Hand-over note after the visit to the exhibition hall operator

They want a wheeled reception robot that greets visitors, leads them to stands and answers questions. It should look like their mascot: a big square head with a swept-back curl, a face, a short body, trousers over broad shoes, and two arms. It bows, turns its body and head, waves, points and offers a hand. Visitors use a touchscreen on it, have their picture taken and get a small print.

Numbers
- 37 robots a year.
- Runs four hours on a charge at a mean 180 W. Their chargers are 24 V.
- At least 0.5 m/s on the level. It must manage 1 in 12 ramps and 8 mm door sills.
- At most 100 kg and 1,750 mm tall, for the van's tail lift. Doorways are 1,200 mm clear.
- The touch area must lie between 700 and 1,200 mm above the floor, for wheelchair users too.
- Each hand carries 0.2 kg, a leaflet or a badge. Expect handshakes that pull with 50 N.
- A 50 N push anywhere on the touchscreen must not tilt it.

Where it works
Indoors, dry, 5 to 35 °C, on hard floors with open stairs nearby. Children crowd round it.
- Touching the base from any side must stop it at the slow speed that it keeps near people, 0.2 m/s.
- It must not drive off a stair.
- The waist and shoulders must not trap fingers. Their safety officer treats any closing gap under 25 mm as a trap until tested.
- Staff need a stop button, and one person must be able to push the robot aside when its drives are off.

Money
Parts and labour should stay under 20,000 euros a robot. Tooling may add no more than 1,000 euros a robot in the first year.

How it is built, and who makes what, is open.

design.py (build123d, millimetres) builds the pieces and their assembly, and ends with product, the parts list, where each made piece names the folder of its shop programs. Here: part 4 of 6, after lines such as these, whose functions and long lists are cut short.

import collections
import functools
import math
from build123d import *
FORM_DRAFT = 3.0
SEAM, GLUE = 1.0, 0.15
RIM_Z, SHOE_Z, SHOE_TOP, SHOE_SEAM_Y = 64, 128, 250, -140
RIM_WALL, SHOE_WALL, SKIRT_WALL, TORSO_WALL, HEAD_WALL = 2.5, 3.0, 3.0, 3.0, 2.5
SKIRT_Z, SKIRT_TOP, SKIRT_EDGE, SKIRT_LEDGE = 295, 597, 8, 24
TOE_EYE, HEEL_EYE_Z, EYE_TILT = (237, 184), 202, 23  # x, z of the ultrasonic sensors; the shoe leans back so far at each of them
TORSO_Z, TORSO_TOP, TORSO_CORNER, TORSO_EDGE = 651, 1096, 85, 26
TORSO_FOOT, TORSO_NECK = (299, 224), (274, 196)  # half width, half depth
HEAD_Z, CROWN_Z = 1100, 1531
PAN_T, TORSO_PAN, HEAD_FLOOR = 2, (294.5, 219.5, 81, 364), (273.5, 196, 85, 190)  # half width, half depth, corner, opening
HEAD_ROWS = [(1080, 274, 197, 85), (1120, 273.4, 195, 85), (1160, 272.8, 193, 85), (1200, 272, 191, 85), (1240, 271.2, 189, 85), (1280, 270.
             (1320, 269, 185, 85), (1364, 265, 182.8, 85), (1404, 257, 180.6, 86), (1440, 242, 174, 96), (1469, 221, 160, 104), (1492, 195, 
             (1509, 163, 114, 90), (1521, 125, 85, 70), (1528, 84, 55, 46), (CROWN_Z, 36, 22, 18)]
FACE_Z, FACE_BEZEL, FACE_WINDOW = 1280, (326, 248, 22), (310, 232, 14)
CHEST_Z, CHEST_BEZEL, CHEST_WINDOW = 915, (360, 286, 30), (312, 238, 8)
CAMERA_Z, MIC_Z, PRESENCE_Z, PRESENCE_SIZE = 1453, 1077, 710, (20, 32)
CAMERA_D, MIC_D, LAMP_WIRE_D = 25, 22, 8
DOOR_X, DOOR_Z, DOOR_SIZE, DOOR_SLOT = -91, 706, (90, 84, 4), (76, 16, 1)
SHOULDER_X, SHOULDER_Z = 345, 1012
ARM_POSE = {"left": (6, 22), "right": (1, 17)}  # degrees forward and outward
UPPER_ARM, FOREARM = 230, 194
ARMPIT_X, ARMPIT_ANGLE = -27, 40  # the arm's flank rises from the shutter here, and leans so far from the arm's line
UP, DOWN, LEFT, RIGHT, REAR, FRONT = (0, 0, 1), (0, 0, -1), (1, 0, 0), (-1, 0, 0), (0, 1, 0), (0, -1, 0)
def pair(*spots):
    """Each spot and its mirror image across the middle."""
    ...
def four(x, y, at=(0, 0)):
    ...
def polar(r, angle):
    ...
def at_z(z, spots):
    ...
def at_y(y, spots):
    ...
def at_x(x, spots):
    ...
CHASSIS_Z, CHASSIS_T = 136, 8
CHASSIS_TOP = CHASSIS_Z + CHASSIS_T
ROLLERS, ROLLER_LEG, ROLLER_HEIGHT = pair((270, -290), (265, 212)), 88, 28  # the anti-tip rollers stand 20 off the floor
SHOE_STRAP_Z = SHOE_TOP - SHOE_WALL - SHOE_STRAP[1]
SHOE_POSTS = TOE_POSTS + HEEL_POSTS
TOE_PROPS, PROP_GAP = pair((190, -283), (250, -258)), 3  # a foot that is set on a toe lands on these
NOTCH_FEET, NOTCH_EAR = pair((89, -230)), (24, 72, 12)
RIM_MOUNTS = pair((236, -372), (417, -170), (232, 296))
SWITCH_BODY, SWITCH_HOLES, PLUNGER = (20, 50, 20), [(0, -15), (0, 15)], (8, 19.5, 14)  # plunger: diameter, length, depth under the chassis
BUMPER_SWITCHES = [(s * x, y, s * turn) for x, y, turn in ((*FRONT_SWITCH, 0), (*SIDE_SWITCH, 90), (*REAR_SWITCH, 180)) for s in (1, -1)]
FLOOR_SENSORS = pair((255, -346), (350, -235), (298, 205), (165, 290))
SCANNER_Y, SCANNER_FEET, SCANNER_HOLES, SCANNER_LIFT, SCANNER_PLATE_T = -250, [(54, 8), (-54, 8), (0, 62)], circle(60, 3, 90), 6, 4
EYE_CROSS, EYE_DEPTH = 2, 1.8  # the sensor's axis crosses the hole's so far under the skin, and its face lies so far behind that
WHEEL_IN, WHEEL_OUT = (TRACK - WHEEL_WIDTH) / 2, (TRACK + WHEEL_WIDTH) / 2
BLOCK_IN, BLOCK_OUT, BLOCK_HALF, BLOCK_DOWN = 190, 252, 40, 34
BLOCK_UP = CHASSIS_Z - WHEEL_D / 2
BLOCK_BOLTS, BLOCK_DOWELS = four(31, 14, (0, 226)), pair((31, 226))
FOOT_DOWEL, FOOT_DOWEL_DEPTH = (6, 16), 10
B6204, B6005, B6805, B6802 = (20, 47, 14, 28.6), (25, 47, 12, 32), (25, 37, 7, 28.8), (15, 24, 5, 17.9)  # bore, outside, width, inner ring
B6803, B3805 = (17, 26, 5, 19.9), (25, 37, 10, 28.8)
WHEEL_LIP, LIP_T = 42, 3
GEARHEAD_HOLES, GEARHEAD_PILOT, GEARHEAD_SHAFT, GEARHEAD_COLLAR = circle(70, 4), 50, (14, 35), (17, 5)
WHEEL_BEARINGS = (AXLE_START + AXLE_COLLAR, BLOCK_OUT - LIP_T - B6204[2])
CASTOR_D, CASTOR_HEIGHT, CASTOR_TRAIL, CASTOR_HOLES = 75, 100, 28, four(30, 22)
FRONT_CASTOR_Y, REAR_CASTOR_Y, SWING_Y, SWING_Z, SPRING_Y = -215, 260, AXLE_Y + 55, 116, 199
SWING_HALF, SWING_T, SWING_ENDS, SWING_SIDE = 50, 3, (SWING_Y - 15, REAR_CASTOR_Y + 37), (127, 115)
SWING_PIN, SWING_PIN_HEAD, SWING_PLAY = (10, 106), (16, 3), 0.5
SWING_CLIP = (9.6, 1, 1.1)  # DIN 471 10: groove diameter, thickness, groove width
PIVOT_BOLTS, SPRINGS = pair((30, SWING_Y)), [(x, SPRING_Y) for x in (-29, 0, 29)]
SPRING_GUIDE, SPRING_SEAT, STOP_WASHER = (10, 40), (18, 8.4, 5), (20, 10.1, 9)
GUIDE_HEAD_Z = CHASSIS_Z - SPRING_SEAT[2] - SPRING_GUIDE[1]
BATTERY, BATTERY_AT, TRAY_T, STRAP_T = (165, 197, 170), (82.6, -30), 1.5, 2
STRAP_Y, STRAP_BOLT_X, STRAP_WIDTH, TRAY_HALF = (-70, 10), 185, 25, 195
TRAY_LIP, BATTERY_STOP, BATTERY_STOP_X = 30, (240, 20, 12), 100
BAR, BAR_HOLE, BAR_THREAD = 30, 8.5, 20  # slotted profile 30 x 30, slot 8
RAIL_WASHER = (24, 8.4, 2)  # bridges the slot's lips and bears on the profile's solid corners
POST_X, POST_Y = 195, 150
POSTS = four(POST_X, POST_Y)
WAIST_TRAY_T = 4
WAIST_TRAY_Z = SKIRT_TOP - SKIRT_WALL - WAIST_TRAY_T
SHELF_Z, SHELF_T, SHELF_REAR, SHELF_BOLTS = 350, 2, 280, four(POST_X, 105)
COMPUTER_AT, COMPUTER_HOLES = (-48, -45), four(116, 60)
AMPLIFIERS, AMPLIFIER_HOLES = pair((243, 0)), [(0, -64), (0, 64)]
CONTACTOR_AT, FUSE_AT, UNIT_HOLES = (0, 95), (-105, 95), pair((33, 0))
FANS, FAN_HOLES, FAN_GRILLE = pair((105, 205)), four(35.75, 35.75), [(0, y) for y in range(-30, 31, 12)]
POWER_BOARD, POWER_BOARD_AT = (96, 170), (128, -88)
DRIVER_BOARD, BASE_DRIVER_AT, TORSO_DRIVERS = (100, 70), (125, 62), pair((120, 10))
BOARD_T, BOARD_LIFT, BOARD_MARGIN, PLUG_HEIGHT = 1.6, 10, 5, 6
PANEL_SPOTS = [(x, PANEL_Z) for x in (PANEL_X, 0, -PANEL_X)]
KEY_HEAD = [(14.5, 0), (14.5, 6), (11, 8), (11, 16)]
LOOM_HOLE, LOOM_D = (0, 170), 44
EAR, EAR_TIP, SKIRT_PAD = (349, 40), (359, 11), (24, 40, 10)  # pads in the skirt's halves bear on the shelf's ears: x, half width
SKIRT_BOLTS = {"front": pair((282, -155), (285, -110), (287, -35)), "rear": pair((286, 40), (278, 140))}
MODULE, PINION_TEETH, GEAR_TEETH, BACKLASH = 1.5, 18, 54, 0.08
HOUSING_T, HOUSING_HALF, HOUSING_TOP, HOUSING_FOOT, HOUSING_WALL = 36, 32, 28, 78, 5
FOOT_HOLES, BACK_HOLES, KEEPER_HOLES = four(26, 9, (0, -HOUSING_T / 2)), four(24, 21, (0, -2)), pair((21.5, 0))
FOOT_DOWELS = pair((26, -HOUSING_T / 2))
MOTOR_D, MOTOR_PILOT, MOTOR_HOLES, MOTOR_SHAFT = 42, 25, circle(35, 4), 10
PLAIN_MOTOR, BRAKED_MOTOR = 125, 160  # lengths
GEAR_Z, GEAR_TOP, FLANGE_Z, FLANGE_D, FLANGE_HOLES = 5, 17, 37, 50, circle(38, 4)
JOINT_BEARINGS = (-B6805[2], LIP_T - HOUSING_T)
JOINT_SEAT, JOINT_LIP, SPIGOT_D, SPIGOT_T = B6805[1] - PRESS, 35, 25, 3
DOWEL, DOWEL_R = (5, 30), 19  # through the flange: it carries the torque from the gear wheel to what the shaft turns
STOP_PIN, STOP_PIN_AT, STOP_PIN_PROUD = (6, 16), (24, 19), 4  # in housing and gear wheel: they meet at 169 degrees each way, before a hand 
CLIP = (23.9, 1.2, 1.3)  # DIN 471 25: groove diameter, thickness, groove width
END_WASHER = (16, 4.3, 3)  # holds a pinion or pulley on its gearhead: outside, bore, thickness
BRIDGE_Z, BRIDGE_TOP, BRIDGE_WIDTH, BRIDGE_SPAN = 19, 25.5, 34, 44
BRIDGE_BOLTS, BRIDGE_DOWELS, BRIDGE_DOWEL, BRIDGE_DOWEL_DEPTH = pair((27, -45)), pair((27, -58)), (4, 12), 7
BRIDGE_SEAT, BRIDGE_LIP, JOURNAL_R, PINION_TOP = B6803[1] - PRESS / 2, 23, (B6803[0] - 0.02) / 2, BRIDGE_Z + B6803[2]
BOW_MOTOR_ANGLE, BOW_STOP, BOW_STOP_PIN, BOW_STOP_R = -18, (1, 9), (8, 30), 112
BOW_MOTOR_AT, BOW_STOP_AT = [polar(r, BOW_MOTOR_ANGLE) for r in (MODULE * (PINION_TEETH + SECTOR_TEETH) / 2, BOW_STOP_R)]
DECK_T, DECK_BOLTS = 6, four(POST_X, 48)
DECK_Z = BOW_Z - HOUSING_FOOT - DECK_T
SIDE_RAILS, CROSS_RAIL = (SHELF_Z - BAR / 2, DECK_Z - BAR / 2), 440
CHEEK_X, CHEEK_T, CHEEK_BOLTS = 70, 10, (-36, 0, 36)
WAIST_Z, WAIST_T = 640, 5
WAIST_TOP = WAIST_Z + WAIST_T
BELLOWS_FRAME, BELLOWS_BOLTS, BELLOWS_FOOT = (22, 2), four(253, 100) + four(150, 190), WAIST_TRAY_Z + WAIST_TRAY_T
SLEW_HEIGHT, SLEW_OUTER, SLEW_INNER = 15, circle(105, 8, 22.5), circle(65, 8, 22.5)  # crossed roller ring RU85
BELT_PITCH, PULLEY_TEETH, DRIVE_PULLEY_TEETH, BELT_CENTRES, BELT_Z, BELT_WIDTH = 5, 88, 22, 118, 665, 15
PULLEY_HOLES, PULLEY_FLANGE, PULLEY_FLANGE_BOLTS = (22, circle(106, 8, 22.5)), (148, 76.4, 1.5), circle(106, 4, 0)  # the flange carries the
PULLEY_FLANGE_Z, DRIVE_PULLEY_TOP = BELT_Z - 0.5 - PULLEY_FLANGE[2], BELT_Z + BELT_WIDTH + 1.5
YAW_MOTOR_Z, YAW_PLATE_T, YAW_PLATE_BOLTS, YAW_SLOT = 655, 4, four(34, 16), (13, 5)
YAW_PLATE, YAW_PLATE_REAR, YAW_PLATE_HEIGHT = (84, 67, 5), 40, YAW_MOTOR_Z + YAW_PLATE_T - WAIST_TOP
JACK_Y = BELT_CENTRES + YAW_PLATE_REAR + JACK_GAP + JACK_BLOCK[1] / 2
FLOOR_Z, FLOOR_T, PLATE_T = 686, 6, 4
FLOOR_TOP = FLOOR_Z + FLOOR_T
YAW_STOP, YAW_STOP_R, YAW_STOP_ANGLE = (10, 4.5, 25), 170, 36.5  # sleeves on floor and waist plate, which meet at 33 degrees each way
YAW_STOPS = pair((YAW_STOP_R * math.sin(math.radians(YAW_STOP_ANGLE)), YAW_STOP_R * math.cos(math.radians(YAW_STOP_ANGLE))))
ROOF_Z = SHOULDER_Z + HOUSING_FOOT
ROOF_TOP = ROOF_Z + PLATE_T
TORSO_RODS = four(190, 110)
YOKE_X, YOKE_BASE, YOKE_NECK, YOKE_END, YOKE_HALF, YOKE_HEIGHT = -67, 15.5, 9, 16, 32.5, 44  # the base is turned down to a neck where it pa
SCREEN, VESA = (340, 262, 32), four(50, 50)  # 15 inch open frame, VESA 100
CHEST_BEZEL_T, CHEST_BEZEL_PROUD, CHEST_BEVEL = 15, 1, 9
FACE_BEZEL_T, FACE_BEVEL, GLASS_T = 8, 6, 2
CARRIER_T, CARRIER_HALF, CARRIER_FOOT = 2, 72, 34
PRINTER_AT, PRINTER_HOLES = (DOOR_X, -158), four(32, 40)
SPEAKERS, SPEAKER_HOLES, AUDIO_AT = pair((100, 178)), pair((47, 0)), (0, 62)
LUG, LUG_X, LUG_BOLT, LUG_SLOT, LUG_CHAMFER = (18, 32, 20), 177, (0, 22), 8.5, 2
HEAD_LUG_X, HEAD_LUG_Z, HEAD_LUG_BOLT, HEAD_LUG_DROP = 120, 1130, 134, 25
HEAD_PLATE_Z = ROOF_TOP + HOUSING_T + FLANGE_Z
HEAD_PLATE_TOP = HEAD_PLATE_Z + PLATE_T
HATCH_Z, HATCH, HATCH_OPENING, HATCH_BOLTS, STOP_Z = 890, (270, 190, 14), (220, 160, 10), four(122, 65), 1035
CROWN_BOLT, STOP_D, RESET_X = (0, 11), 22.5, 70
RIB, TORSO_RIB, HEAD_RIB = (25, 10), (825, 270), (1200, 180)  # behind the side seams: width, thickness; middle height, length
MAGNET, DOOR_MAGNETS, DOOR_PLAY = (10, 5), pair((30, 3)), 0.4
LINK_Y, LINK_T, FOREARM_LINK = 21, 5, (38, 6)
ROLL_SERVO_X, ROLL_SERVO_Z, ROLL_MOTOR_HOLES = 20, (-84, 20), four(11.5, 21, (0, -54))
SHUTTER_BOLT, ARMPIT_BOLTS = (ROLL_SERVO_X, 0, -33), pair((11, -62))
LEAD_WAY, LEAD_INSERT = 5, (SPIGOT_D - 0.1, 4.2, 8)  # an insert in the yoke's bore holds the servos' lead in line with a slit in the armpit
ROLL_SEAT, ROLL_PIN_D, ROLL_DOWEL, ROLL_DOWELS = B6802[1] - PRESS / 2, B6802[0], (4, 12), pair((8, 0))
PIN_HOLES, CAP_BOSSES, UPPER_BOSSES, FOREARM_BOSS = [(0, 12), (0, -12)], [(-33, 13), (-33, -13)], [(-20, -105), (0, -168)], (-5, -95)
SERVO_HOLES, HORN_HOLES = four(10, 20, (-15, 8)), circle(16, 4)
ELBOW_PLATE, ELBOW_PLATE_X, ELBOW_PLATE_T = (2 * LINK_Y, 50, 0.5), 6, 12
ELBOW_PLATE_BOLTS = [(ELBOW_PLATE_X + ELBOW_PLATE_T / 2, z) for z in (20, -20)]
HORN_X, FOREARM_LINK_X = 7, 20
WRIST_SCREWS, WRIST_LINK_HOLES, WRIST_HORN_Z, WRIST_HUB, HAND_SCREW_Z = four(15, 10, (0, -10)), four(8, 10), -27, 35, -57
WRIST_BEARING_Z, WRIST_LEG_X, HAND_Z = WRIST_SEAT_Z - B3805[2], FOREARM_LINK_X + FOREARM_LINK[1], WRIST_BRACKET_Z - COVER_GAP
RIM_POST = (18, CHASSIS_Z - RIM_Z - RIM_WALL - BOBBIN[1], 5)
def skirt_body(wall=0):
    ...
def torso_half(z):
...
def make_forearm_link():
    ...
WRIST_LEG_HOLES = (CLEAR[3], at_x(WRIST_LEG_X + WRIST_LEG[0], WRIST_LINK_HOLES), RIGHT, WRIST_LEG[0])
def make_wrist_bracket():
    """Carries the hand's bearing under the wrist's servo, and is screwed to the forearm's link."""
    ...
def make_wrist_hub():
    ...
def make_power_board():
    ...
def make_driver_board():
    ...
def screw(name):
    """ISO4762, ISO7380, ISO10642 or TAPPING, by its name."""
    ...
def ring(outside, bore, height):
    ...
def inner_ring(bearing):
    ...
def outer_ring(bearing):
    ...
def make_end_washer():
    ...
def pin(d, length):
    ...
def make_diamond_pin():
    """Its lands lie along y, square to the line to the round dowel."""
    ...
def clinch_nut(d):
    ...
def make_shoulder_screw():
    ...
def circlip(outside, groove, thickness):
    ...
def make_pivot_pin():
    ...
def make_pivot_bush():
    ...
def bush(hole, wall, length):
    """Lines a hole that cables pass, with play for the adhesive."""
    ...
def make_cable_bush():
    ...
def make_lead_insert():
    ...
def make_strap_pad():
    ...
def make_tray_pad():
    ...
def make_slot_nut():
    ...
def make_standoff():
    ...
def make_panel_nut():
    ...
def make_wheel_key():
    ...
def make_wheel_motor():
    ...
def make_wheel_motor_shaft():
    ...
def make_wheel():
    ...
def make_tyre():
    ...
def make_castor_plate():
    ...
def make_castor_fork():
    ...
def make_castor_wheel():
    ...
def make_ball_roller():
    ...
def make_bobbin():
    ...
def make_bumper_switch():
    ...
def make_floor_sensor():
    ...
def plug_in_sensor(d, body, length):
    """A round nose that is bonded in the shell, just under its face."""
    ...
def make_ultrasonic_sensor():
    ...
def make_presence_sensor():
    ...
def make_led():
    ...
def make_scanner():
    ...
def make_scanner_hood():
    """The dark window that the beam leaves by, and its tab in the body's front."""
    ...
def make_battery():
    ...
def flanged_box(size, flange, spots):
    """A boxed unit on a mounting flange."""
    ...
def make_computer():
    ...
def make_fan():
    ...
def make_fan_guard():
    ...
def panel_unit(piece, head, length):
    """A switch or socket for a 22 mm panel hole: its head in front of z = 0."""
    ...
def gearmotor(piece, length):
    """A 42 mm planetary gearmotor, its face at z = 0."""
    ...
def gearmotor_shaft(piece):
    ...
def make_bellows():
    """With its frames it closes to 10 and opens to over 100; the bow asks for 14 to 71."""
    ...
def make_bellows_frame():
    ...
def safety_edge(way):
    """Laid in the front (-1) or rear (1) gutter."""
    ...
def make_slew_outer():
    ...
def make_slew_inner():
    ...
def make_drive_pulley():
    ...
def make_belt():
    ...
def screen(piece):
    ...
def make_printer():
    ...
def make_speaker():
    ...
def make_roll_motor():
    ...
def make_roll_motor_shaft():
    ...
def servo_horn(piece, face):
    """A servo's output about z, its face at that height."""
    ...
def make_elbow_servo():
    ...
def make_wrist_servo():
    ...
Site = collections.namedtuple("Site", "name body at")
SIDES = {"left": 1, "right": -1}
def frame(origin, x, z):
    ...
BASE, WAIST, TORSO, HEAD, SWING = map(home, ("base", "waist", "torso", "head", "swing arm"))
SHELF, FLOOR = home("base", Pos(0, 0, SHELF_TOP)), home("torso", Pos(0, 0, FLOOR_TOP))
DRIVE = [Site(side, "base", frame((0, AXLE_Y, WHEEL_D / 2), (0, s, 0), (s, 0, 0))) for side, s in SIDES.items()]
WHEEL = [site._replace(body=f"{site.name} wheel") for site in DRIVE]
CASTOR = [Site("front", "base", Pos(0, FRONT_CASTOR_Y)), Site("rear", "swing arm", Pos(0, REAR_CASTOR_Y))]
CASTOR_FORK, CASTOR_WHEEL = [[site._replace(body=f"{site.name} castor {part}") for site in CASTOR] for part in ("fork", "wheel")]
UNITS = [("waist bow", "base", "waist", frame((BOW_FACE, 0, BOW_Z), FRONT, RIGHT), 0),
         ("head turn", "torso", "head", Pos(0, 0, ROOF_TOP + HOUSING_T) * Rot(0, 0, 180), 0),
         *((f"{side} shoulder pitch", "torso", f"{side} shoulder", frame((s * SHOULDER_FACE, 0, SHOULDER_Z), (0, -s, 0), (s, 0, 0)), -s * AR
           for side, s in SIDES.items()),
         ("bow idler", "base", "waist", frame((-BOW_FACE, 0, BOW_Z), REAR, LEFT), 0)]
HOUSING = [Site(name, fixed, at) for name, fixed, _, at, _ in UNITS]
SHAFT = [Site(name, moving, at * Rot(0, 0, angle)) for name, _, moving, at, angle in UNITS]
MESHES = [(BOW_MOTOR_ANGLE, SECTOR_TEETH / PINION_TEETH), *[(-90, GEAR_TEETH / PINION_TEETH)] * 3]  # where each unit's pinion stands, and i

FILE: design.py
MOTOR = [site._replace(at=site.at * Pos(polar(MODULE * PINION_TEETH * (1 + ratio) / 2, way))) for site, (way, ratio) in zip(HOUSING, MESHES)]
PINION = [Site(site.name, f"{site.name} motor", site.at * Rot(0, 0, 180 - 180 / PINION_TEETH + way + (way - unit[-1]) * ratio))
          for site, unit, (way, ratio) in zip(MOTOR, UNITS, MESHES)]
YAW_ROTOR = [Site("waist yaw", "waist yaw motor", Pos(0, BELT_CENTRES, YAW_MOTOR_Z + HOUSING_WALL))]
MOTOR += [YAW_ROTOR[0]._replace(body="waist")]
ROTOR = PINION + YAW_ROTOR
BOW_SHAFTS = [SHAFT[0], SHAFT[4]]

SHOULDER = [Site(side, f"{side} shoulder", Pos(s * SHOULDER_X, 0, SHOULDER_Z) * Rot(-ARM_POSE[side][0], 0, 0) * Rot(0, 0, 90 - 90 * s)) for side, s in SIDES.items()]
UPPER = [Site(side, f"{side} upper arm", at * Rot(0, -ARM_POSE[side][1], 0)) for side, _, at in SHOULDER]
ELBOW = [site._replace(at=site.at * Pos(0, 0, -UPPER_ARM)) for site in UPPER]
FORE = [site._replace(body=f"{site.name} forearm") for site in ELBOW]
WRIST = [site._replace(at=site.at * Pos(0, 0, -FOREARM)) for site in FORE]
HAND = [site._replace(body=f"{site.name} hand") for site in WRIST]
LINK_PLACES = [frame((0, y, 0), LEFT, FRONT) for y in (LINK_Y + LINK_T, -LINK_Y)]
ACROSS, HALVES = Plane.YZ.location, [Rot(0, 0, 0), Rot(0, 0, 180)]

COPIES, STANDARD = {}, {}


def fit(piece, shape, sites, spots=(Pos(),)):
    """Copies of a piece at each spot of each site; a spot is a place or a point."""
    placed = []
    for site in sites:
        for spot in spots(site) if callable(spots) else spots:
            at = site.at * (spot if isinstance(spot, Location) else Pos(*spot))
            COPIES.setdefault(piece, []).append(site._replace(at=at))
            placed.append(at * shape)
    return placed


def facing(way, spots):
    return [Plane(spot, z_dir=way).location for spot in spots]


def bolts(piece, name, sites, spots, head=None):
    """Standard screws, with their heads toward head."""
    STANDARD[piece] = name
    return fit(piece, screw(name), sites, facing(head, spots) if head else spots)


def from_behind(y, spots):
    """Screws that enter an arm from the robot's rear."""
    return lambda site: facing((0, SIDES[site.name], 0), at_y(SIDES[site.name] * y, spots))


def both_sides(y, spots):
    return facing(REAR, at_y(y, spots)) + facing(FRONT, at_y(-y, spots))


def on_face(plane, spots, z=0):
    return [plane * Pos(x, y, z) for x, y in spots]


def torso_lugs(way):
    return [lug_place(z, x, way) for z in LUG_HEIGHTS for x in (LUG_X, -LUG_X)]


def lug_screws(way):
    return [at * Pos(*LUG_BOLT) * Rot(180 * (k > 1), 0, 0) * Pos(0, 0, LUG[2] / 2) for k, at in enumerate(torso_lugs(way))]


def head_lugs(way):
    face = head_face(HEAD_LUG_Z, way)
    return [Pos(x, face.origin.Y - way * HEAD_WALL, HEAD_LUG_Z) * Rot(0, 0, 90 + 90 * way) for x in (HEAD_LUG_X, -HEAD_LUG_X)]


def skirt_pads():
    """Front left, front right, rear left, rear right."""
    y = EAR_TIP[1] + 2 + SKIRT_PAD[0] / 2
    planes = [surface_plane(skirt_body(SKIRT_WALL), (s * FAR, way * y, SHELF_Z + 3), (-s, 0, 0)) for way in (-1, 1) for s in SIDES.values()]
    return [frame(plane.origin - plane.z_dir * 1.5 * GLUE, plane.z_dir.cross(Vector(UP)), -plane.z_dir) for plane in planes]


def seam_ribs(half_width, z, lean):
    """Left and right, where the inside of a shell is so wide at height z."""
    x = half_width - RIB[0] / 2 * math.tan(math.radians(FORM_DRAFT)) - GLUE / 2
    return [frame((s * x, 0, z), REAR, (-s, 0, -lean)) for s in SIDES.values()]


TORSO_RIBS = seam_ribs(torso_half(TORSO_RIB[0])[0] - TORSO_WALL, TORSO_RIB[0], (TORSO_FOOT[0] - TORSO_NECK[0]) / (TORSO_TOP - TORSO_Z))
HEAD_RIBS = seam_ribs((HEAD_ROWS[1][1] + HEAD_ROWS[5][1]) / 2 - HEAD_WALL, HEAD_RIB[0], (HEAD_ROWS[1][1] - HEAD_ROWS[5][1]) / (HEAD_ROWS[5][0] - HEAD_ROWS[1][0]))
CHEST, FACE, DOOR = torso_face(CHEST_Z), head_face(FACE_Z), torso_face(DOOR_Z) * Pos(DOOR_X, 0, -TORSO_WALL)
RAIL_SEATS = [at for x, y in POSTS for at in facing((0, y, 0), [(x, y + math.copysign(BAR / 2, y), z) for z in SIDE_RAILS])]
CROSS_RAIL_SEATS = [at for x, y in POSTS for at in facing((x, 0, 0), [(x + math.copysign(BAR / 2, x), y, CROSS_RAIL)])]
RAIL_BOLTS, CROSS_RAIL_BOLTS = [[at * Pos(0, 0, RAIL_WASHER[2]) for at in seats] for seats in (RAIL_SEATS, CROSS_RAIL_SEATS)]
PANEL = facing(REAR, at_y(SHELF_REAR, PANEL_SPOTS))
EYES = [at * Pos(0, 0, -EYE_CROSS) * Rot(EYE_TILT, 0, 0) * Pos(0, 0, -EYE_DEPTH) for at in eye_places()]
SCANNER_AT = (0, SCANNER_Y, CHASSIS_TOP + SCANNER_LIFT + SCANNER_PLATE_T)

if __name__ == "__main__":
    assembly = Compound(children=[
        *fit("Chassis", make_chassis(), BASE, [(0, 0, CHASSIS_Z)]),  # Chassis

        *fit("Wheel block", make_wheel_block(), DRIVE),  # Wheel block
        *fit("Axle bearing outer", outer_ring(B6005), DRIVE, [(0, 0, WHEEL_BEARINGS[0])]),  # Axle bearing outer
        *fit("Axle bearing inner", inner_ring(B6005), WHEEL, [(0, 0, WHEEL_BEARINGS[0])]),  # Axle bearing inner
        *fit("Wheel bearing outer", outer_ring(B6204), DRIVE, [(0, 0, WHEEL_BEARINGS[1])]),  # Wheel bearing outer
        *fit("Wheel bearing inner", inner_ring(B6204), WHEEL, [(0, 0, WHEEL_BEARINGS[1])]),  # Wheel bearing inner
        *fit("Axle", make_axle(), WHEEL),  # Axle
        *fit("Axle spacer", make_axle_spacer(), WHEEL, [(0, 0, WHEEL_BEARINGS[0] + B6005[2])]),  # Axle spacer
        *fit("Bearing spacer", make_bearing_spacer(), DRIVE, [(0, 0, BLOCK_IN + LIP_T)]),  # Bearing spacer
        *fit("Wheel spacer", make_wheel_spacer(), WHEEL, [(0, 0, WHEEL_BEARINGS[1] + B6204[2])]),  # Wheel spacer
        *fit("Wheel key", make_wheel_key(), WHEEL),  # Wheel key
        *fit("Wheel", make_wheel(), WHEEL),  # Wheel
        *fit("Tyre", make_tyre(), WHEEL),  # Tyre
        *fit("Wheel washer", ring(30, 8.4, 3), WHEEL, [(0, 0, WHEEL_OUT)]),  # Wheel washer
        *bolts("Wheel screw", "ISO4762 M8x16", WHEEL, [(0, 0, WHEEL_OUT + 3)]),  # Wheel screw
        *fit("Wheel motor", make_wheel_motor(), DRIVE),  # Wheel motor
        *fit("Wheel motor shaft", make_wheel_motor_shaft(), WHEEL),  # Wheel motor shaft
        *bolts("Wheel motor screw", "ISO4762 M5x16", DRIVE, at_z(BLOCK_IN - 8, GEARHEAD_HOLES), DOWN),  # Wheel motor screw
        *fit("Foot dowel", pin(*FOOT_DOWEL), DRIVE, facing(REAR, at_y(BLOCK_UP - FOOT_DOWEL_DEPTH, BLOCK_DOWELS[:1]))),  # Foot dowel
        *fit("Diamond pin", make_diamond_pin(), DRIVE, [frame(at, LEFT, REAR) for at in at_y(BLOCK_UP - FOOT_DOWEL_DEPTH, BLOCK_DOWELS[1:])]),  # Diamond pin
        *bolts("Wheel block screw", "ISO4762 M8x20", BASE, at_z(CHASSIS_TOP, WHEEL_BLOCK_BOLTS)),  # Wheel block screw

        *fit("Castor plate", make_castor_plate(), CASTOR),  # Castor plate
        *fit("Castor fork", make_castor_fork(), CASTOR_FORK),  # Castor fork
        *fit("Castor wheel", make_castor_wheel(), CASTOR_WHEEL),  # Castor wheel
        *fit("Castor spacer", make_castor_spacer(), BASE, at_z(CASTOR_HEIGHT, FRONT_CASTOR_BOLTS)),  # Castor spacer
        *bolts("Front castor screw", "ISO7380 M6x45", BASE, at_z(CASTOR_HEIGHT - 3, FRONT_CASTOR_BOLTS), DOWN),  # Front castor screw
        *fit("Swing arm", make_swing_arm(), SWING),  # Swing arm
        *bolts("Rear castor screw", "ISO7380 M6x10", SWING, at_z(CASTOR_HEIGHT - 3, REAR_CASTOR_BOLTS), DOWN),  # Rear castor screw
        *fit("Rear castor nut", clinch_nut(6), SWING, at_z(CASTOR_HEIGHT + SWING_T, REAR_CASTOR_BOLTS)),  # Rear castor nut
        *fit("Pivot block", make_pivot_block(), BASE, [(0, SWING_Y, CHASSIS_Z - PIVOT_BLOCK[2] / 2)]),  # Pivot block
        *fit("Pivot bush", make_pivot_bush(), BASE, [frame((s * PIVOT_BLOCK[0] / 2, SWING_Y, SWING_Z), UP, (s, 0, 0)) for s in SIDES.values()]),  # Pivot bush
        *fit("Pivot pin", make_pivot_pin(), SWING, facing(LEFT, [(-SWING_HALF, SWING_Y, SWING_Z)])),  # Pivot pin
        *fit("Pivot circlip", circlip(14, *SWING_CLIP[:2]), SWING, facing(LEFT, [(SWING_HALF + SWING_PLAY, SWING_Y, SWING_Z)])),  # Pivot circlip
        *bolts("Pivot block screw", "ISO10642 M5x16", BASE, at_z(CHASSIS_TOP, PIVOT_BOLTS)),  # Pivot block screw
        *fit("Castor spring", make_castor_spring(), BASE, at_z(CASTOR_HEIGHT + SWING_T, SPRINGS)),  # Castor spring
        *fit("Spring seat", ring(*SPRING_SEAT), BASE, at_z(CHASSIS_Z - SPRING_SEAT[2], SPRINGS)),  # Spring seat
        *fit("Spring guide", make_shoulder_screw(), BASE, facing(DOWN, at_z(GUIDE_HEAD_Z, SPRINGS))),  # Spring guide
        *fit("Stop washer", ring(*STOP_WASHER), BASE, at_z(GUIDE_HEAD_Z, SPRINGS)),  # Stop washer
        *fit("Roller post", make_roller_post(), BASE, at_z(CHASSIS_Z - ROLLER_LEG, ROLLERS)),  # Roller post
        *fit("Ball roller", make_ball_roller(), BASE, at_z(CHASSIS_Z - ROLLER_LEG, ROLLERS)),  # Ball roller
        *bolts("Roller post screw", "ISO4762 M8x20", BASE, at_z(CHASSIS_TOP, ROLLERS)),  # Roller post screw

        *fit("Bumper switch", make_bumper_switch(), BASE, [Pos(x, y, CHASSIS_Z) * Rot(0, 0, turn) for x, y, turn in BUMPER_SWITCHES]),  # Bumper switch
        *bolts("Bumper switch screw", "ISO4762 M4x25", BASE, at_z(CHASSIS_Z - SWITCH_BODY[2], SWITCH_BOLTS), DOWN),  # Bumper switch screw
        *fit("Floor sensor", make_floor_sensor(), BASE, at_z(CHASSIS_TOP, FLOOR_SENSORS)),  # Floor sensor
        *fit("Rim post", make_rim_post(), BASE, at_z(CHASSIS_Z - RIM_POST[1], RIM_MOUNTS)),  # Rim post
        *bolts("Rim post screw", "ISO4762 M5x16", BASE, at_z(CHASSIS_TOP, RIM_MOUNTS)),  # Rim post screw
        *fit("Bobbin", make_bobbin(), BASE, at_z(RIM_Z + RIM_WALL, RIM_MOUNTS)),  # Bobbin
        *fit("Bumper rim", make_bumper_rim(), BASE),  # Bumper rim
        *bolts("Rim screw", "ISO7380 M5x8", BASE, at_z(RIM_Z, RIM_MOUNTS), DOWN),  # Rim screw

        *fit("Scanner spacer", ring(8, 4.3, SCANNER_LIFT), BASE, at_z(CHASSIS_TOP, SCANNER_BOLTS)),  # Scanner spacer
        *fit("Scanner plate", make_scanner_plate(), BASE, [(0, SCANNER_Y, CHASSIS_TOP + SCANNER_LIFT)]),  # Scanner plate
        *fit("Scanner", make_scanner(), BASE, [SCANNER_AT]),  # Scanner
        *fit("Scanner hood", make_scanner_hood(), BASE, [SCANNER_AT]),  # Scanner hood
        *bolts("Scanner screw", "ISO7380 M4x10", BASE, at_z(CHASSIS_TOP + SCANNER_LIFT, around([(0, SCANNER_Y)], SCANNER_HOLES)), DOWN),  # Scanner screw
        *bolts("Scanner plate screw", "ISO4762 M4x16", BASE, at_z(CHASSIS_TOP + SCANNER_LIFT + SCANNER_PLATE_T, SCANNER_BOLTS)),  # Scanner plate screw

        *fit("Battery tray", make_battery_tray(), BASE, [(0, 0, CHASSIS_TOP)]),  # Battery tray
        *fit("Tray pad", make_tray_pad(), BASE, [(0, TRAY_FRONT, CHASSIS_TOP + TRAY_LIP)]),  # Tray pad
        *fit("Battery", make_battery(), BASE, at_z(CHASSIS_TOP + TRAY_T, pair(BATTERY_AT))),  # Battery
        *fit("Battery strap", make_battery_strap(), BASE, [(0, y, CHASSIS_TOP + TRAY_T) for y in STRAP_Y]),  # Battery strap
        *fit("Strap pad", make_strap_pad(), BASE, [(0, y, CHASSIS_TOP + TRAY_T) for y in STRAP_Y]),  # Strap pad
        *bolts("Strap screw", "ISO4762 M5x10", BASE, at_z(CHASSIS_TOP + TRAY_T + STRAP_T, STRAP_BOLTS)),  # Strap screw
        *fit("Battery stop", make_battery_stop(), BASE, [(0, BATTERY_STOP_Y, CHASSIS_TOP)]),  # Battery stop
        *bolts("Battery stop screw", "ISO4762 M5x20", BASE, at_z(CHASSIS_TOP + BATTERY_STOP[2], BATTERY_STOP_BOLTS)),  # Battery stop screw

        *fit("Frame post", make_frame_post(), BASE, at_z(CHASSIS_TOP, POSTS)),  # Frame post
        *bolts("Post screw", "ISO4762 M8x25", BASE, at_z(CHASSIS_Z, POSTS), DOWN),  # Post screw
        *fit("Side rail", make_side_rail(), BASE, [frame((x, -SIDE_RAIL_LENGTH / 2, z), LEFT, REAR) for z in SIDE_RAILS for x in (POST_X, -POST_X)]),  # Side rail
        *fit("Rail washer", ring(*RAIL_WASHER), BASE, RAIL_SEATS[0::2] + RAIL_SEATS[1::2] + CROSS_RAIL_SEATS),  # Rail washer
        *bolts("Shelf rail screw", "ISO7380 M8x50", BASE, RAIL_BOLTS[0::2]),  # Shelf rail screw
        *bolts("Deck rail screw", "ISO7380 M8x50", BASE, RAIL_BOLTS[1::2]),  # Deck rail screw
        *fit("Cross rail", make_cross_rail(), BASE, [frame((-CROSS_RAIL_LENGTH / 2, y, CROSS_RAIL), REAR, LEFT) for y in (POST_Y, -POST_Y)]),  # Cross rail
        *bolts("Cross rail screw", "ISO7380 M8x50", BASE, CROSS_RAIL_BOLTS),  # Cross rail screw
        *fit("Slot nut", make_slot_nut(), BASE, at_z(SHELF_Z, sorted(SHELF_BOLTS, reverse=True)) + at_z(DECK_Z, sorted(DECK_BOLTS, reverse=True))),  # Slot nut

        *fit("Shelf", make_shelf(), BASE, [(0, 0, SHELF_Z)]),  # Shelf
        *fit("Clinch nut", clinch_nut(4), BASE, facing(DOWN, at_z(SHELF_Z, SHELF_UNIT_BOLTS + around(FANS, FAN_HOLES)))),  # Clinch nut
        *fit("Standoff nut", clinch_nut(3), BASE, facing(DOWN, at_z(SHELF_Z, SHELF_STANDOFFS))),  # Standoff nut
        *fit("Loom bush", bush(LOOM_D, 2, FLOOR_T), SHELF, [LOOM_HOLE]),  # Loom bush
        *bolts("Shelf screw", "ISO4762 M5x8", SHELF, at_z(0, SHELF_BOLTS)),  # Shelf screw
        *fit("Computer", make_computer(), SHELF, [COMPUTER_AT]),  # Computer
        *fit("Wheel amplifier", flanged_box((44, 112, 80), (44, 142), AMPLIFIER_HOLES), SHELF, AMPLIFIERS),  # Wheel amplifier
        *fit("Contactor", flanged_box((50, 56, 58), (80, 24), UNIT_HOLES), SHELF, [CONTACTOR_AT]),  # Contactor
        *fit("Main fuse", flanged_box((52, 46, 30), (80, 20), UNIT_HOLES), SHELF, [FUSE_AT]),  # Main fuse
        *bolts("Shelf unit screw", "ISO4762 M4x8", SHELF, at_z(2, SHELF_UNIT_BOLTS)),  # Shelf unit screw
        *fit("Fan", make_fan(), SHELF, FANS),  # Fan
        *fit("Fan guard", make_fan_guard(), SHELF, at_z(25, FANS)),  # Fan guard
        *bolts("Fan screw", "ISO4762 M4x30", SHELF, at_z(26, around(FANS, FAN_HOLES))),  # Fan screw
        *fit("Key switch", panel_unit("Key switch", KEY_HEAD, 30), BASE, PANEL[:1]),  # Key switch
        *fit("Brake switch", panel_unit("Brake switch", KEY_HEAD, 30), BASE, PANEL[1:2]),  # Brake switch
        *fit("Charge socket", panel_unit("Charge socket", [(14, 0), (14, 3), (11, 3), (11, 12)], 14), BASE, PANEL[2:]),  # Charge socket
        *fit("Panel nut", make_panel_nut(), BASE, [at * Rot(180, 0, 0) * Pos(0, 0, SHELF_T) for at in PANEL]),  # Panel nut
        *fit("Standoff", make_standoff(), SHELF, SHELF_STANDOFFS),  # Standoff
        *fit("Power board", make_power_board(), SHELF, [(*POWER_BOARD_AT, BOARD_LIFT)]),  # Power board
        *fit("Driver board", make_driver_board(), SHELF, [(*BASE_DRIVER_AT, BOARD_LIFT)]),  # Driver board
        *bolts("Board screw", "ISO4762 M3x6", SHELF, at_z(BOARD_LIFT + BOARD_T, SHELF_STANDOFFS)),  # Board screw

        *fit("Bow housing", make_bow_housing(), HOUSING[:1]),  # Bow housing
        *fit("Joint housing", make_joint_housing(), HOUSING[1:]),  # Joint housing
        *fit("Foot dowel", pin(*FOOT_DOWEL), HOUSING[::4], facing(FRONT, at_y(FOOT_DOWEL_DEPTH - HOUSING_FOOT, FOOT_DOWELS[:1]))),  # Foot dowel
        *fit("Diamond pin", make_diamond_pin(), HOUSING[::4], [frame(at, LEFT, FRONT) for at in at_y(FOOT_DOWEL_DEPTH - HOUSING_FOOT, FOOT_DOWELS[1:])]),  # Diamond pin
        *fit("Bow stop pin", pin(*BOW_STOP_PIN), HOUSING[:1], [(*BOW_STOP_AT, -BOW_STOP_DEPTH)]),  # Bow stop pin
        *fit("Joint bearing outer", outer_ring(B6805), HOUSING, [(0, 0, z) for z in JOINT_BEARINGS]),  # Joint bearing outer
        *fit("Joint bearing inner", inner_ring(B6805), SHAFT, [(0, 0, z) for z in JOINT_BEARINGS]),  # Joint bearing inner
        *fit("Shaft spacer", make_shaft_spacer(), SHAFT, [(0, 0, JOINT_BEARINGS[1] + B6805[2])]),  # Shaft spacer
        *fit("Keeper washer", ring(9, 3.2, 0.8), HOUSING, KEEPER_HOLES),  # Keeper washer
        *bolts("Keeper screw", "ISO7380 M3x6", HOUSING, at_z(0.8, KEEPER_HOLES)),  # Keeper screw
        *fit("Joint shaft", make_joint_shaft(), SHAFT),  # Joint shaft
        *fit("Bow sector", make_bow_sector(), SHAFT[:1], [Pos(0, 0, GEAR_TOP) * Rot(180, 0, 0)]),  # Bow sector
        *fit("Sector spacer", make_sector_spacer(), SHAFT[:1]),  # Sector spacer
        *fit("Gear wheel", make_gear_wheel(), SHAFT[1:4]),  # Gear wheel
        *fit("Idler hub", make_idler_hub(), SHAFT[4:]),  # Idler hub
        *fit("Flange dowel", pin(*DOWEL), SHAFT, [(DOWEL_R, 0, FLANGE_Z + PLATE_T - DOWEL[1])]),  # Flange dowel
        *fit("Housing stop pin", pin(*STOP_PIN), HOUSING[1:4], [(*STOP_PIN_AT, -STOP_PIN_DEPTH)]),  # Housing stop pin
        *fit("Wheel stop pin", pin(*STOP_PIN), SHAFT[1:4], [(*WHEEL_STOP_AT, GEAR_Z - STOP_PIN_PROUD)]),  # Wheel stop pin
        *fit("Circlip", circlip(30.5, *CLIP[:2]), SHAFT, [(0, 0, JOINT_BEARINGS[1] - CLIP[1])]),  # Circlip
        *fit("Cable bush", make_cable_bush(), SHAFT[1:2], [(0, 0, FLANGE_Z + SPIGOT_T)]),  # Cable bush
        *fit("Bow motor", gearmotor("Bow motor", BRAKED_MOTOR), MOTOR[:1], [(0, 0, -HOUSING_WALL)]),  # Bow motor
        *fit("Bow motor shaft", gearmotor_shaft("Bow motor shaft"), ROTOR[:1], [(0, 0, -HOUSING_WALL)]),  # Bow motor shaft
        *fit("Shoulder motor", gearmotor("Shoulder motor", BRAKED_MOTOR), MOTOR[2:4], [(0, 0, -HOUSING_WALL)]),  # Shoulder motor
        *fit("Shoulder motor shaft", gearmotor_shaft("Shoulder motor shaft"), ROTOR[2:4], [(0, 0, -HOUSING_WALL)]),  # Shoulder motor shaft
        *fit("Joint motor", gearmotor("Joint motor", PLAIN_MOTOR), MOTOR[1::3], [(0, 0, -HOUSING_WALL)]),  # Joint motor
        *fit("Joint motor shaft", gearmotor_shaft("Joint motor shaft"), ROTOR[1::3], [(0, 0, -HOUSING_WALL)]),  # Joint motor shaft
        *bolts("Motor screw", "ISO4762 M4x12", MOTOR, lambda site: at_z(YAW_PLATE_T - HOUSING_WALL if site.name == "waist yaw" else 0, MOTOR_HOLES)),  # Motor screw
        *fit("Pinion", make_pinion(), PINION),  # Pinion
        *fit("Pinion washer", make_end_washer(), PINION, [(0, 0, PINION_TOP)]),  # Pinion washer
        *bolts("Pinion screw", "ISO10642 M4x16", PINION, [(0, 0, PINION_TOP + END_WASHER[2])]),  # Pinion screw
        *fit("Bridge dowel", pin(*BRIDGE_DOWEL), HOUSING[1:4], at_z(-BRIDGE_DOWEL_DEPTH, BRIDGE_DOWELS)),  # Bridge dowel
        *fit("Pinion bridge", make_pinion_bridge(), HOUSING[1:4]),  # Pinion bridge
        *fit("Pinion bearing outer", outer_ring(B6803), MOTOR[1:4], [(0, 0, BRIDGE_Z)]),  # Pinion bearing outer
        *fit("Pinion bearing inner", inner_ring(B6803), PINION[1:], [(0, 0, BRIDGE_Z)]),  # Pinion bearing inner
        *bolts("Bridge screw", "ISO7380 M4x35", HOUSING[1:4], at_z(BRIDGE_TOP, BRIDGE_BOLTS)),  # Bridge screw

        *fit("Deck", make_deck(), BASE, [(0, 0, DECK_Z)]),  # Deck
        *bolts("Bow unit screw", "ISO4762 M5x14", BASE, at_z(DECK_Z, BOW_FEET), DOWN),  # Bow unit screw
        *bolts("Deck screw", "ISO4762 M5x12", BASE, at_z(DECK_Z + DECK_T, DECK_BOLTS)),  # Deck screw
        *fit("Waist cheek", make_waist_cheek(), BOW_SHAFTS, [(0, 0, FLANGE_Z)]),  # Waist cheek
        *bolts("Flange screw", "ISO4762 M5x40", BOW_SHAFTS + SHAFT[2:4], at_z(FLANGE_Z + CHEEK_T, FLANGE_HOLES)),  # Flange screw
        *fit("Waist tray", make_waist_tray(), BASE, [(0, 0, WAIST_TRAY_Z)]),  # Waist tray
        *bolts("Waist tray screw", "ISO7380 M8x20", BASE, at_z(WAIST_TRAY_Z + WAIST_TRAY_T, POSTS)),  # Waist tray screw
        *fit("Front safety edge", safety_edge(-1), BASE, [(0, 0, BELLOWS_FOOT)]),  # Front safety edge
        *fit("Rear safety edge", safety_edge(1), BASE, [(0, 0, BELLOWS_FOOT)]),  # Rear safety edge
        *fit("Bellows", make_bellows(), WAIST),  # Bellows
        *fit("Bellows frame", make_bellows_frame(), BASE, [(0, 0, BELLOWS_FOOT)]),  # Bellows frame
        *fit("Bellows frame", make_bellows_frame(), WAIST, [(0, 0, WAIST_Z - BELLOWS_FRAME[1])]),  # Bellows frame
        *bolts("Bellows foot screw", "ISO7380 M3x6", BASE, at_z(WAIST_TRAY_Z, BELLOWS_BOLTS), DOWN),  # Bellows foot screw
        *bolts("Bellows top screw", "ISO7380 M3x8", WAIST, at_z(WAIST_TOP, BELLOWS_BOLTS)),  # Bellows top screw
        *fit("Waist plate", make_waist_plate(), WAIST, [(0, 0, WAIST_Z)]),  # Waist plate
        *bolts("Waist plate screw", "ISO4762 M5x14", WAIST, at_z(WAIST_TOP, WAIST_CHEEK_BOLTS)),  # Waist plate screw
        *fit("Slewing ring outer", make_slew_outer(), WAIST, [(0, 0, WAIST_TOP)]),  # Slewing ring outer
        *fit("Slewing ring inner", make_slew_inner(), TORSO, [(0, 0, WAIST_TOP)]),  # Slewing ring inner
        *bolts("Slewing ring screw", "ISO4762 M5x16", WAIST, at_z(WAIST_TOP + SLEW_HEIGHT - 5, SLEW_OUTER)),  # Slewing ring screw
        *fit("Yaw motor plate", make_yaw_motor_plate(), WAIST, [(0, BELT_CENTRES, WAIST_TOP)]),  # Yaw motor plate
        *fit("Yaw plate washer", ring(12, 4.3, 1), WAIST, at_z(WAIST_TOP + YAW_PLATE_HEIGHT, TENSION_BOLTS)),  # Yaw plate washer
        *bolts("Yaw plate screw", "ISO4762 M4x20", WAIST, at_z(WAIST_TOP + YAW_PLATE_HEIGHT + 1, TENSION_BOLTS)),  # Yaw plate screw
        *fit("Jack block", make_jack_block(), WAIST, [(0, JACK_Y, WAIST_TOP)]),  # Jack block

        *bolts("Jack block screw", "ISO4762 M4x14", WAIST, at_z(WAIST_Z, JACK_BOLTS), DOWN),  # Jack block screw
        *bolts("Jack screw", "ISO4762 M4x25", WAIST, [Vector(0, JACK_Y, WAIST_TOP) + JACK_HOLE[1][0]], REAR),  # Jack screw
        *fit("Drive pulley", make_drive_pulley(), YAW_ROTOR, [(0, 0, -YAW_MOTOR_Z - HOUSING_WALL)]),  # Drive pulley
        *fit("Pinion washer", make_end_washer(), YAW_ROTOR, [(0, 0, DRIVE_PULLEY_TOP - YAW_MOTOR_Z - HOUSING_WALL)]),  # Pinion washer
        *bolts("Pulley screw", "ISO10642 M4x16", YAW_ROTOR, [(0, 0, DRIVE_PULLEY_TOP + END_WASHER[2] - YAW_MOTOR_Z - HOUSING_WALL)]),  # Pulley screw
        *fit("Waist pulley", make_waist_pulley(), TORSO),  # Waist pulley
        *fit("Belt", make_belt(), WAIST, [(0, 0, BELT_Z)]),  # Belt
        *fit("Pulley flange", make_pulley_flange(), TORSO, [(0, 0, PULLEY_FLANGE_Z)]),  # Pulley flange
        *bolts("Pulley flange screw", "ISO7380 M3x8", TORSO, at_z(PULLEY_FLANGE_Z, PULLEY_FLANGE_BOLTS), DOWN),  # Pulley flange screw
        *fit("Yaw stop", ring(*YAW_STOP), WAIST, at_z(WAIST_TOP, YAW_STOPS)),  # Yaw stop
        *fit("Yaw stop", ring(*YAW_STOP), TORSO, facing(DOWN, [(0, YAW_STOP_R, FLOOR_Z)])),  # Yaw stop
        *bolts("Yaw stop screw", "ISO4762 M4x30", WAIST, at_z(WAIST_TOP + YAW_STOP[2], YAW_STOPS)),  # Yaw stop screw
        *bolts("Yaw stop screw", "ISO4762 M4x30", TORSO, [(0, YAW_STOP_R, FLOOR_Z - YAW_STOP[2])], DOWN),  # Yaw stop screw

        *fit("Torso floor", make_torso_floor(), TORSO, [(0, 0, FLOOR_Z)]),  # Torso floor
        *bolts("Torso floor screw", "ISO4762 M5x40", FLOOR, SLEW_INNER),  # Torso floor screw
        *fit("Loom bush", bush(LOOM_D, 2, FLOOR_T), FLOOR),  # Loom bush
        *fit("Torso rod", make_torso_rod(), FLOOR, TORSO_RODS),  # Torso rod
        *bolts("Rod foot screw", "ISO7380 M6x16", TORSO, at_z(FLOOR_Z, TORSO_RODS), DOWN),  # Rod foot screw
        *fit("Printer", make_printer(), FLOOR, [PRINTER_AT]),  # Printer
        *bolts("Printer screw", "ISO4762 M3x10", TORSO, at_z(FLOOR_Z, around([PRINTER_AT], PRINTER_HOLES)), DOWN),  # Printer screw
        *fit("Loudspeaker", make_speaker(), FLOOR, SPEAKERS),  # Loudspeaker
        *fit("Audio amplifier", flanged_box((54, 50, 24), (80, 24), UNIT_HOLES), FLOOR, [AUDIO_AT]),  # Audio amplifier
        *bolts("Torso unit screw", "ISO4762 M4x8", FLOOR, at_z(2, TORSO_UNIT_BOLTS)),  # Torso unit screw
        *fit("Standoff", make_standoff(), FLOOR, TORSO_STANDOFFS),  # Standoff
        *fit("Driver board", make_driver_board(), FLOOR, at_z(BOARD_LIFT, TORSO_DRIVERS)),  # Driver board
        *bolts("Board screw", "ISO4762 M3x6", FLOOR, at_z(BOARD_LIFT + BOARD_T, TORSO_STANDOFFS)),  # Board screw
        *fit("Torso roof", make_torso_roof(), TORSO, [(0, 0, ROOF_Z)]),  # Torso roof
        *bolts("Shoulder unit screw", "ISO7380 M5x12", TORSO, at_z(ROOF_TOP, SHOULDER_FEET)),  # Shoulder unit screw
        *bolts("Neck unit screw", "ISO4762 M5x12", TORSO, at_z(ROOF_Z, NECK_BOLTS), DOWN),  # Neck unit screw
        *bolts("Rod head screw", "ISO7380 M6x12", TORSO, at_z(ROOF_TOP, TORSO_RODS)),  # Rod head screw
        *fit("Chest carrier", make_chest_carrier(), TORSO),  # Chest carrier
        *fit("Touchscreen", screen("Touchscreen"), TORSO, [CHEST * Pos(0, 0, -CHEST_SCREEN_FRONT)]),  # Touchscreen
        *bolts("Touchscreen screw", "ISO4762 M4x8", TORSO, [at * Rot(180, 0, 0) for at in on_face(CHEST, VESA, -CHEST_SCREEN_FRONT - SCREEN[2] - CARRIER_T)]),  # Touchscreen screw
        *bolts("Chest carrier screw", "ISO4762 M4x6", TORSO, facing(UP, at_z(FLOOR_TOP + CARRIER_T, CARRIER_FLOOR_BOLTS)) + facing(DOWN, at_z(ROOF_Z - CARRIER_T, CARRIER_ROOF_BOLTS))),  # Chest carrier screw

        *fit("Head plate", make_head_plate(), HEAD, [(0, 0, HEAD_PLATE_Z)]),  # Head plate
        *bolts("Head plate screw", "ISO4762 M5x35", HEAD, at_z(HEAD_PLATE_TOP, FLANGE_HOLES)),  # Head plate screw
        *fit("Face carrier", make_face_carrier(), HEAD),  # Face carrier
        *fit("Face screen", screen("Face screen"), HEAD, [FACE * Pos(0, 0, -FACE_SCREEN_FRONT)]),  # Face screen
        *bolts("Face screen screw", "ISO4762 M4x8", HEAD, [at * Rot(180, 0, 0) for at in on_face(FACE, VESA, -FACE_SCREEN_FRONT - SCREEN[2] - CARRIER_T)]),  # Face screen screw
        *bolts("Face carrier screw", "ISO4762 M4x6", HEAD, at_z(HEAD_PLATE_TOP + CARRIER_T, CARRIER_HEAD_BOLTS)),  # Face carrier screw

        *fit("Shoe post", make_shoe_post(), BASE, at_z(CHASSIS_TOP, SHOE_POSTS)),  # Shoe post
        *fit("Toe prop", make_toe_prop(), BASE, at_z(CHASSIS_TOP, TOE_PROPS)),  # Toe prop
        *bolts("Shoe post screw", "ISO4762 M5x16", BASE, at_z(CHASSIS_Z, SHOE_POSTS + TOE_PROPS), DOWN),  # Shoe post screw
        *fit("Bobbin", make_bobbin(), BASE, facing(DOWN, at_z(SHOE_STRAP_Z, SHOE_POSTS))),  # Bobbin
        *fit("Shoe strap", make_shoe_strap(), BASE, [Pos(0, 0, SHOE_STRAP_Z), Pos(0, 0, SHOE_TOP - SHOE_WALL) * Rot(0, 180, 0)]),  # Shoe strap
        *fit("Notch cover", make_notch_cover(), BASE),  # Notch cover
        *bolts("Notch cover screw", "TAPPING 4.2x13", BASE, at_z(SHOE_TOP - SHOE_WALL, NOTCH_FEET)),  # Notch cover screw
        *fit("Left toe", make_left_toe(), BASE),  # Left toe
        *fit("Right toe", make_right_toe(), BASE),  # Right toe
        *fit("Heel", make_heel(), BASE),  # Heel
        *fit("Eye socket", make_eye_socket(), BASE, eye_places()),  # Eye socket
        *fit("Ultrasonic sensor", make_ultrasonic_sensor(), BASE, EYES),  # Ultrasonic sensor
        *bolts("Shoe screw", "ISO7380 M5x12", BASE, at_z(SHOE_TOP, SHOE_POSTS)),  # Shoe screw
        *fit("Skirt front", make_skirt_front(), BASE),  # Skirt front
        *fit("Arch", make_arch(), BASE),  # Arch
        *fit("Skirt rear", make_skirt_rear(), BASE),  # Skirt rear
        *fit("Skirt pad", make_skirt_pad(), BASE, skirt_pads()),  # Skirt pad
        *bolts("Skirt screw", "ISO7380 M4x8", BASE, at_z(SKIRT_TOP, SKIRT_BOLTS["front"] + SKIRT_BOLTS["rear"])),  # Skirt screw

        *fit("Torso front", make_torso_front(), TORSO),  # Torso front
        *fit("Chest bezel", make_chest_bezel(), TORSO, [CHEST * Pos(0, 0, CHEST_BEZEL_PROUD)]),  # Chest bezel
        *fit("Torso pan", make_torso_pan(), TORSO, [Pos(0, 0, TORSO_Z - PAN_T - GLUE) * half for half in HALVES]),  # Torso pan
        *fit("Printer door", make_printer_door(), TORSO, [DOOR]),  # Printer door
        *fit("Door magnet", pin(*MAGNET), TORSO, on_face(DOOR, DOOR_MAGNETS, -MAGNET[1])),  # Door magnet
        *fit("Torso rib", make_torso_rib(), TORSO, TORSO_RIBS),  # Torso rib
        *fit("Presence sensor", make_presence_sensor(), TORSO, [torso_face(PRESENCE_Z) * Pos(0, 0, 0.5)]),  # Presence sensor
        *fit("Microphone", plug_in_sensor(MIC_D, 14, 10), TORSO, [torso_face(MIC_Z).location]),  # Microphone
        *fit("Torso lug", make_torso_lug(), TORSO, torso_lugs(-1) + torso_lugs(1)),  # Torso lug
        *bolts("Front lug screw", "ISO4762 M4x25", TORSO, lug_screws(-1)),  # Front lug screw
        *bolts("Rear lug screw", "ISO4762 M4x25", TORSO, lug_screws(1)),  # Rear lug screw
        *fit("Torso rear", make_torso_rear(), TORSO),  # Torso rear
        *bolts("Torso rear screw", "TAPPING 4.2x16", TORSO, rear_lug_screws()),  # Torso rear screw
        *fit("Stop button", panel_unit("Stop button", [(14.5, 0), (14.5, 6), (9, 8), (9, 16), (20, 16), (20, 22), (14, 28)], 32), TORSO, [button_planes()[0].location]),  # Stop button
        *fit("Reset button", panel_unit("Reset button", [(14.5, 0), (14.5, 8), (11, 8), (11, 10)], 32), TORSO, [button_planes()[1].location]),  # Reset button
        *fit("Panel nut", make_panel_nut(), TORSO, [plane * Rot(180, 0, 0) * Pos(0, 0, TORSO_WALL) for plane in button_planes()]),  # Panel nut
        *fit("Hatch strip", make_hatch_strip(), TORSO, on_face(torso_face(HATCH_Z, 1), pair((HATCH_BOLTS[0][0], 0)), -TORSO_WALL - 10)),  # Hatch strip
        *fit("Hatch", make_hatch(), TORSO, [torso_face(HATCH_Z, 1).location]),  # Hatch
        *bolts("Hatch screw", "TAPPING 4.2x16", TORSO, on_face(torso_face(HATCH_Z, 1), HATCH_BOLTS, 3)),  # Hatch screw

        *fit("Head front", make_head_front(), HEAD),  # Head front
        *fit("Face bezel", make_face_bezel(), HEAD, [FACE.location]),  # Face bezel
        *fit("Head floor", make_head_floor(), HEAD, [Pos(0, 0, HEAD_Z) * half for half in HALVES]),  # Head floor
        *fit("Face glass", make_face_glass(), HEAD, [FACE * Pos(0, 0, -FACE_BEZEL_T - GLASS_T)]),  # Face glass
        *fit("Camera", plug_in_sensor(CAMERA_D, 30, 22), HEAD, [camera_plane().location]),  # Camera
        *fit("Head lug", make_head_lug(), HEAD, head_lugs(-1) + head_lugs(1)),  # Head lug
        *fit("Head lug spacer", ring(10, 4.5, HEAD_LUG_DROP), HEAD, at_z(HEAD_PLATE_Z - HEAD_LUG_DROP, four(HEAD_LUG_X, HEAD_LUG_BOLT))),  # Head lug spacer
        *bolts("Head lug screw", "TAPPING 4.2x45", HEAD, at_z(HEAD_PLATE_TOP, four(HEAD_LUG_X, HEAD_LUG_BOLT))),  # Head lug screw
        *fit("Crown tab", make_crown_tab(), HEAD, [(0, 0, CROWN_Z - HEAD_WALL - 10)]),  # Crown tab
        *fit("Head rib", make_head_rib(), HEAD, HEAD_RIBS),  # Head rib
        *fit("Head rear", make_head_rear(), HEAD),  # Head rear
        *bolts("Head rear screw", "TAPPING 4.2x13", HEAD, [*head_lug_screws(), Pos(*CROWN_BOLT, CROWN_Z)]),  # Head rear screw
        *fit("Curl", make_curl(), HEAD),  # Curl
        *fit("Lamp", make_led(), HEAD, [lamp_plane().location]),  # Lamp
        *fit("Lamp tip", make_lamp_tip(), HEAD),  # Lamp tip

        *fit("Yoke", make_yoke(), SHOULDER),  # Yoke
        *fit("Lead insert", make_lead_insert(), SHOULDER, [ACROSS * Pos(0, 0, YOKE_X + YOKE_BASE - LEAD_INSERT[2])]),  # Lead insert
        *fit("Roll pin", make_roll_pin(), SHOULDER, [frame((0, -YOKE_HALF, 0), LEFT, REAR)]),  # Roll pin
        *bolts("Roll pin screw", "ISO7380 M3x8", SHOULDER, at_y(-YOKE_HALF - 3, PIN_HOLES), FRONT),  # Roll pin screw
        *fit("Roll bearing inner", inner_ring(B6802), SHOULDER, LINK_PLACES[1:]),  # Roll bearing inner
        *fit("Roll bearing outer", outer_ring(B6802), UPPER, LINK_PLACES[1:]),  # Roll bearing outer
        *fit("Upper link", make_upper_link(), UPPER, LINK_PLACES),  # Upper link
        *fit("Roll motor", make_roll_motor(), UPPER),  # Roll motor
        *fit("Roll motor shaft", make_roll_motor_shaft(), SHOULDER, [frame((0, 0, 0), LEFT, REAR)]),  # Roll motor shaft
        *fit("Roll dowel", pin(*ROLL_DOWEL), SHOULDER, facing(REAR, at_y(YOKE_HALF - ROLL_DOWEL[1], ROLL_DOWELS))),  # Roll dowel
        *bolts("Roll motor screw", "ISO7380 M3x12", SHOULDER, at_y(YOKE_HALF, HORN_HOLES), REAR),  # Roll motor screw
        *bolts("Link screw", "ISO7380 M3x10", UPPER, both_sides(LINK_Y + LINK_T, ROLL_MOTOR_HOLES + [(x, z - UPPER_ARM) for x, z in SERVO_HOLES + ELBOW_PLATE_BOLTS])),  # Link screw
        *fit("Elbow servo", make_elbow_servo(), ELBOW),  # Elbow servo
        *fit("Elbow horn", servo_horn("Elbow horn", HORN_X), FORE, [ACROSS]),  # Elbow horn
        *fit("Elbow plate", make_elbow_plate(), ELBOW, [ACROSS * Pos(0, 0, ELBOW_PLATE_X)]),  # Elbow plate
        *fit("Arm bearing outer", outer_ring(B3805), ELBOW, [ACROSS * Pos(0, 0, ELBOW_PLATE_X + ELBOW_PLATE_T - B3805[2])]),  # Arm bearing outer
        *fit("Arm bearing inner", inner_ring(B3805), FORE, [ACROSS * Pos(0, 0, ELBOW_PLATE_X + ELBOW_PLATE_T - B3805[2])]),  # Arm bearing inner
        *fit("Elbow hub", make_elbow_hub(), FORE, [ACROSS]),  # Elbow hub
        *fit("Forearm link", make_forearm_link(), FORE, [ACROSS * Pos(0, 0, FOREARM_LINK_X)]),  # Forearm link
        *bolts("Elbow hub screw", "ISO4762 M3x25", FORE, at_x(FOREARM_LINK_X + FOREARM_LINK[1], HORN_HOLES), LEFT),  # Elbow hub screw
        *fit("Wrist servo", make_wrist_servo(), WRIST),  # Wrist servo
        *fit("Wrist horn", servo_horn("Wrist horn", -WRIST_HORN_Z), HAND, [Rot(180, 0, 0)]),  # Wrist horn
        *fit("Wrist bracket", make_wrist_bracket(), WRIST),  # Wrist bracket
        *fit("Arm bearing outer", outer_ring(B3805), WRIST, [(0, 0, WRIST_BEARING_Z)]),  # Arm bearing outer
        *fit("Arm bearing inner", inner_ring(B3805), HAND, [(0, 0, WRIST_BEARING_Z)]),  # Arm bearing inner
        *bolts("Wrist servo screw", "ISO7380 M3x16", WRIST, WRIST_LEG_HOLES[1], LEFT),  # Wrist servo screw
        *fit("Wrist hub", make_wrist_hub(), HAND),  # Wrist hub
        *bolts("Wrist hub screw", "ISO4762 M3x40", HAND, at_z(WRIST_HORN_Z - WRIST_HUB, HORN_HOLES), DOWN),  # Wrist hub screw

        *fit("Shutter", make_shutter(), UPPER),  # Shutter
        *bolts("Shutter screw", "ISO4762 M3x8", UPPER, [Vector(SHUTTER_BOLT) + (2.5, 0, 0)], LEFT),  # Shutter screw
        *fit("Armpit shutter", make_armpit_shutter(), UPPER),  # Armpit shutter
        *bolts("Armpit shutter screw", "ISO7380 M3x12", UPPER, at_x(ARMPIT_X, ARMPIT_BOLTS), RIGHT),  # Armpit shutter screw
        *fit("Left cap front", make_left_cap_front(), SHOULDER[:1]),  # Left cap front
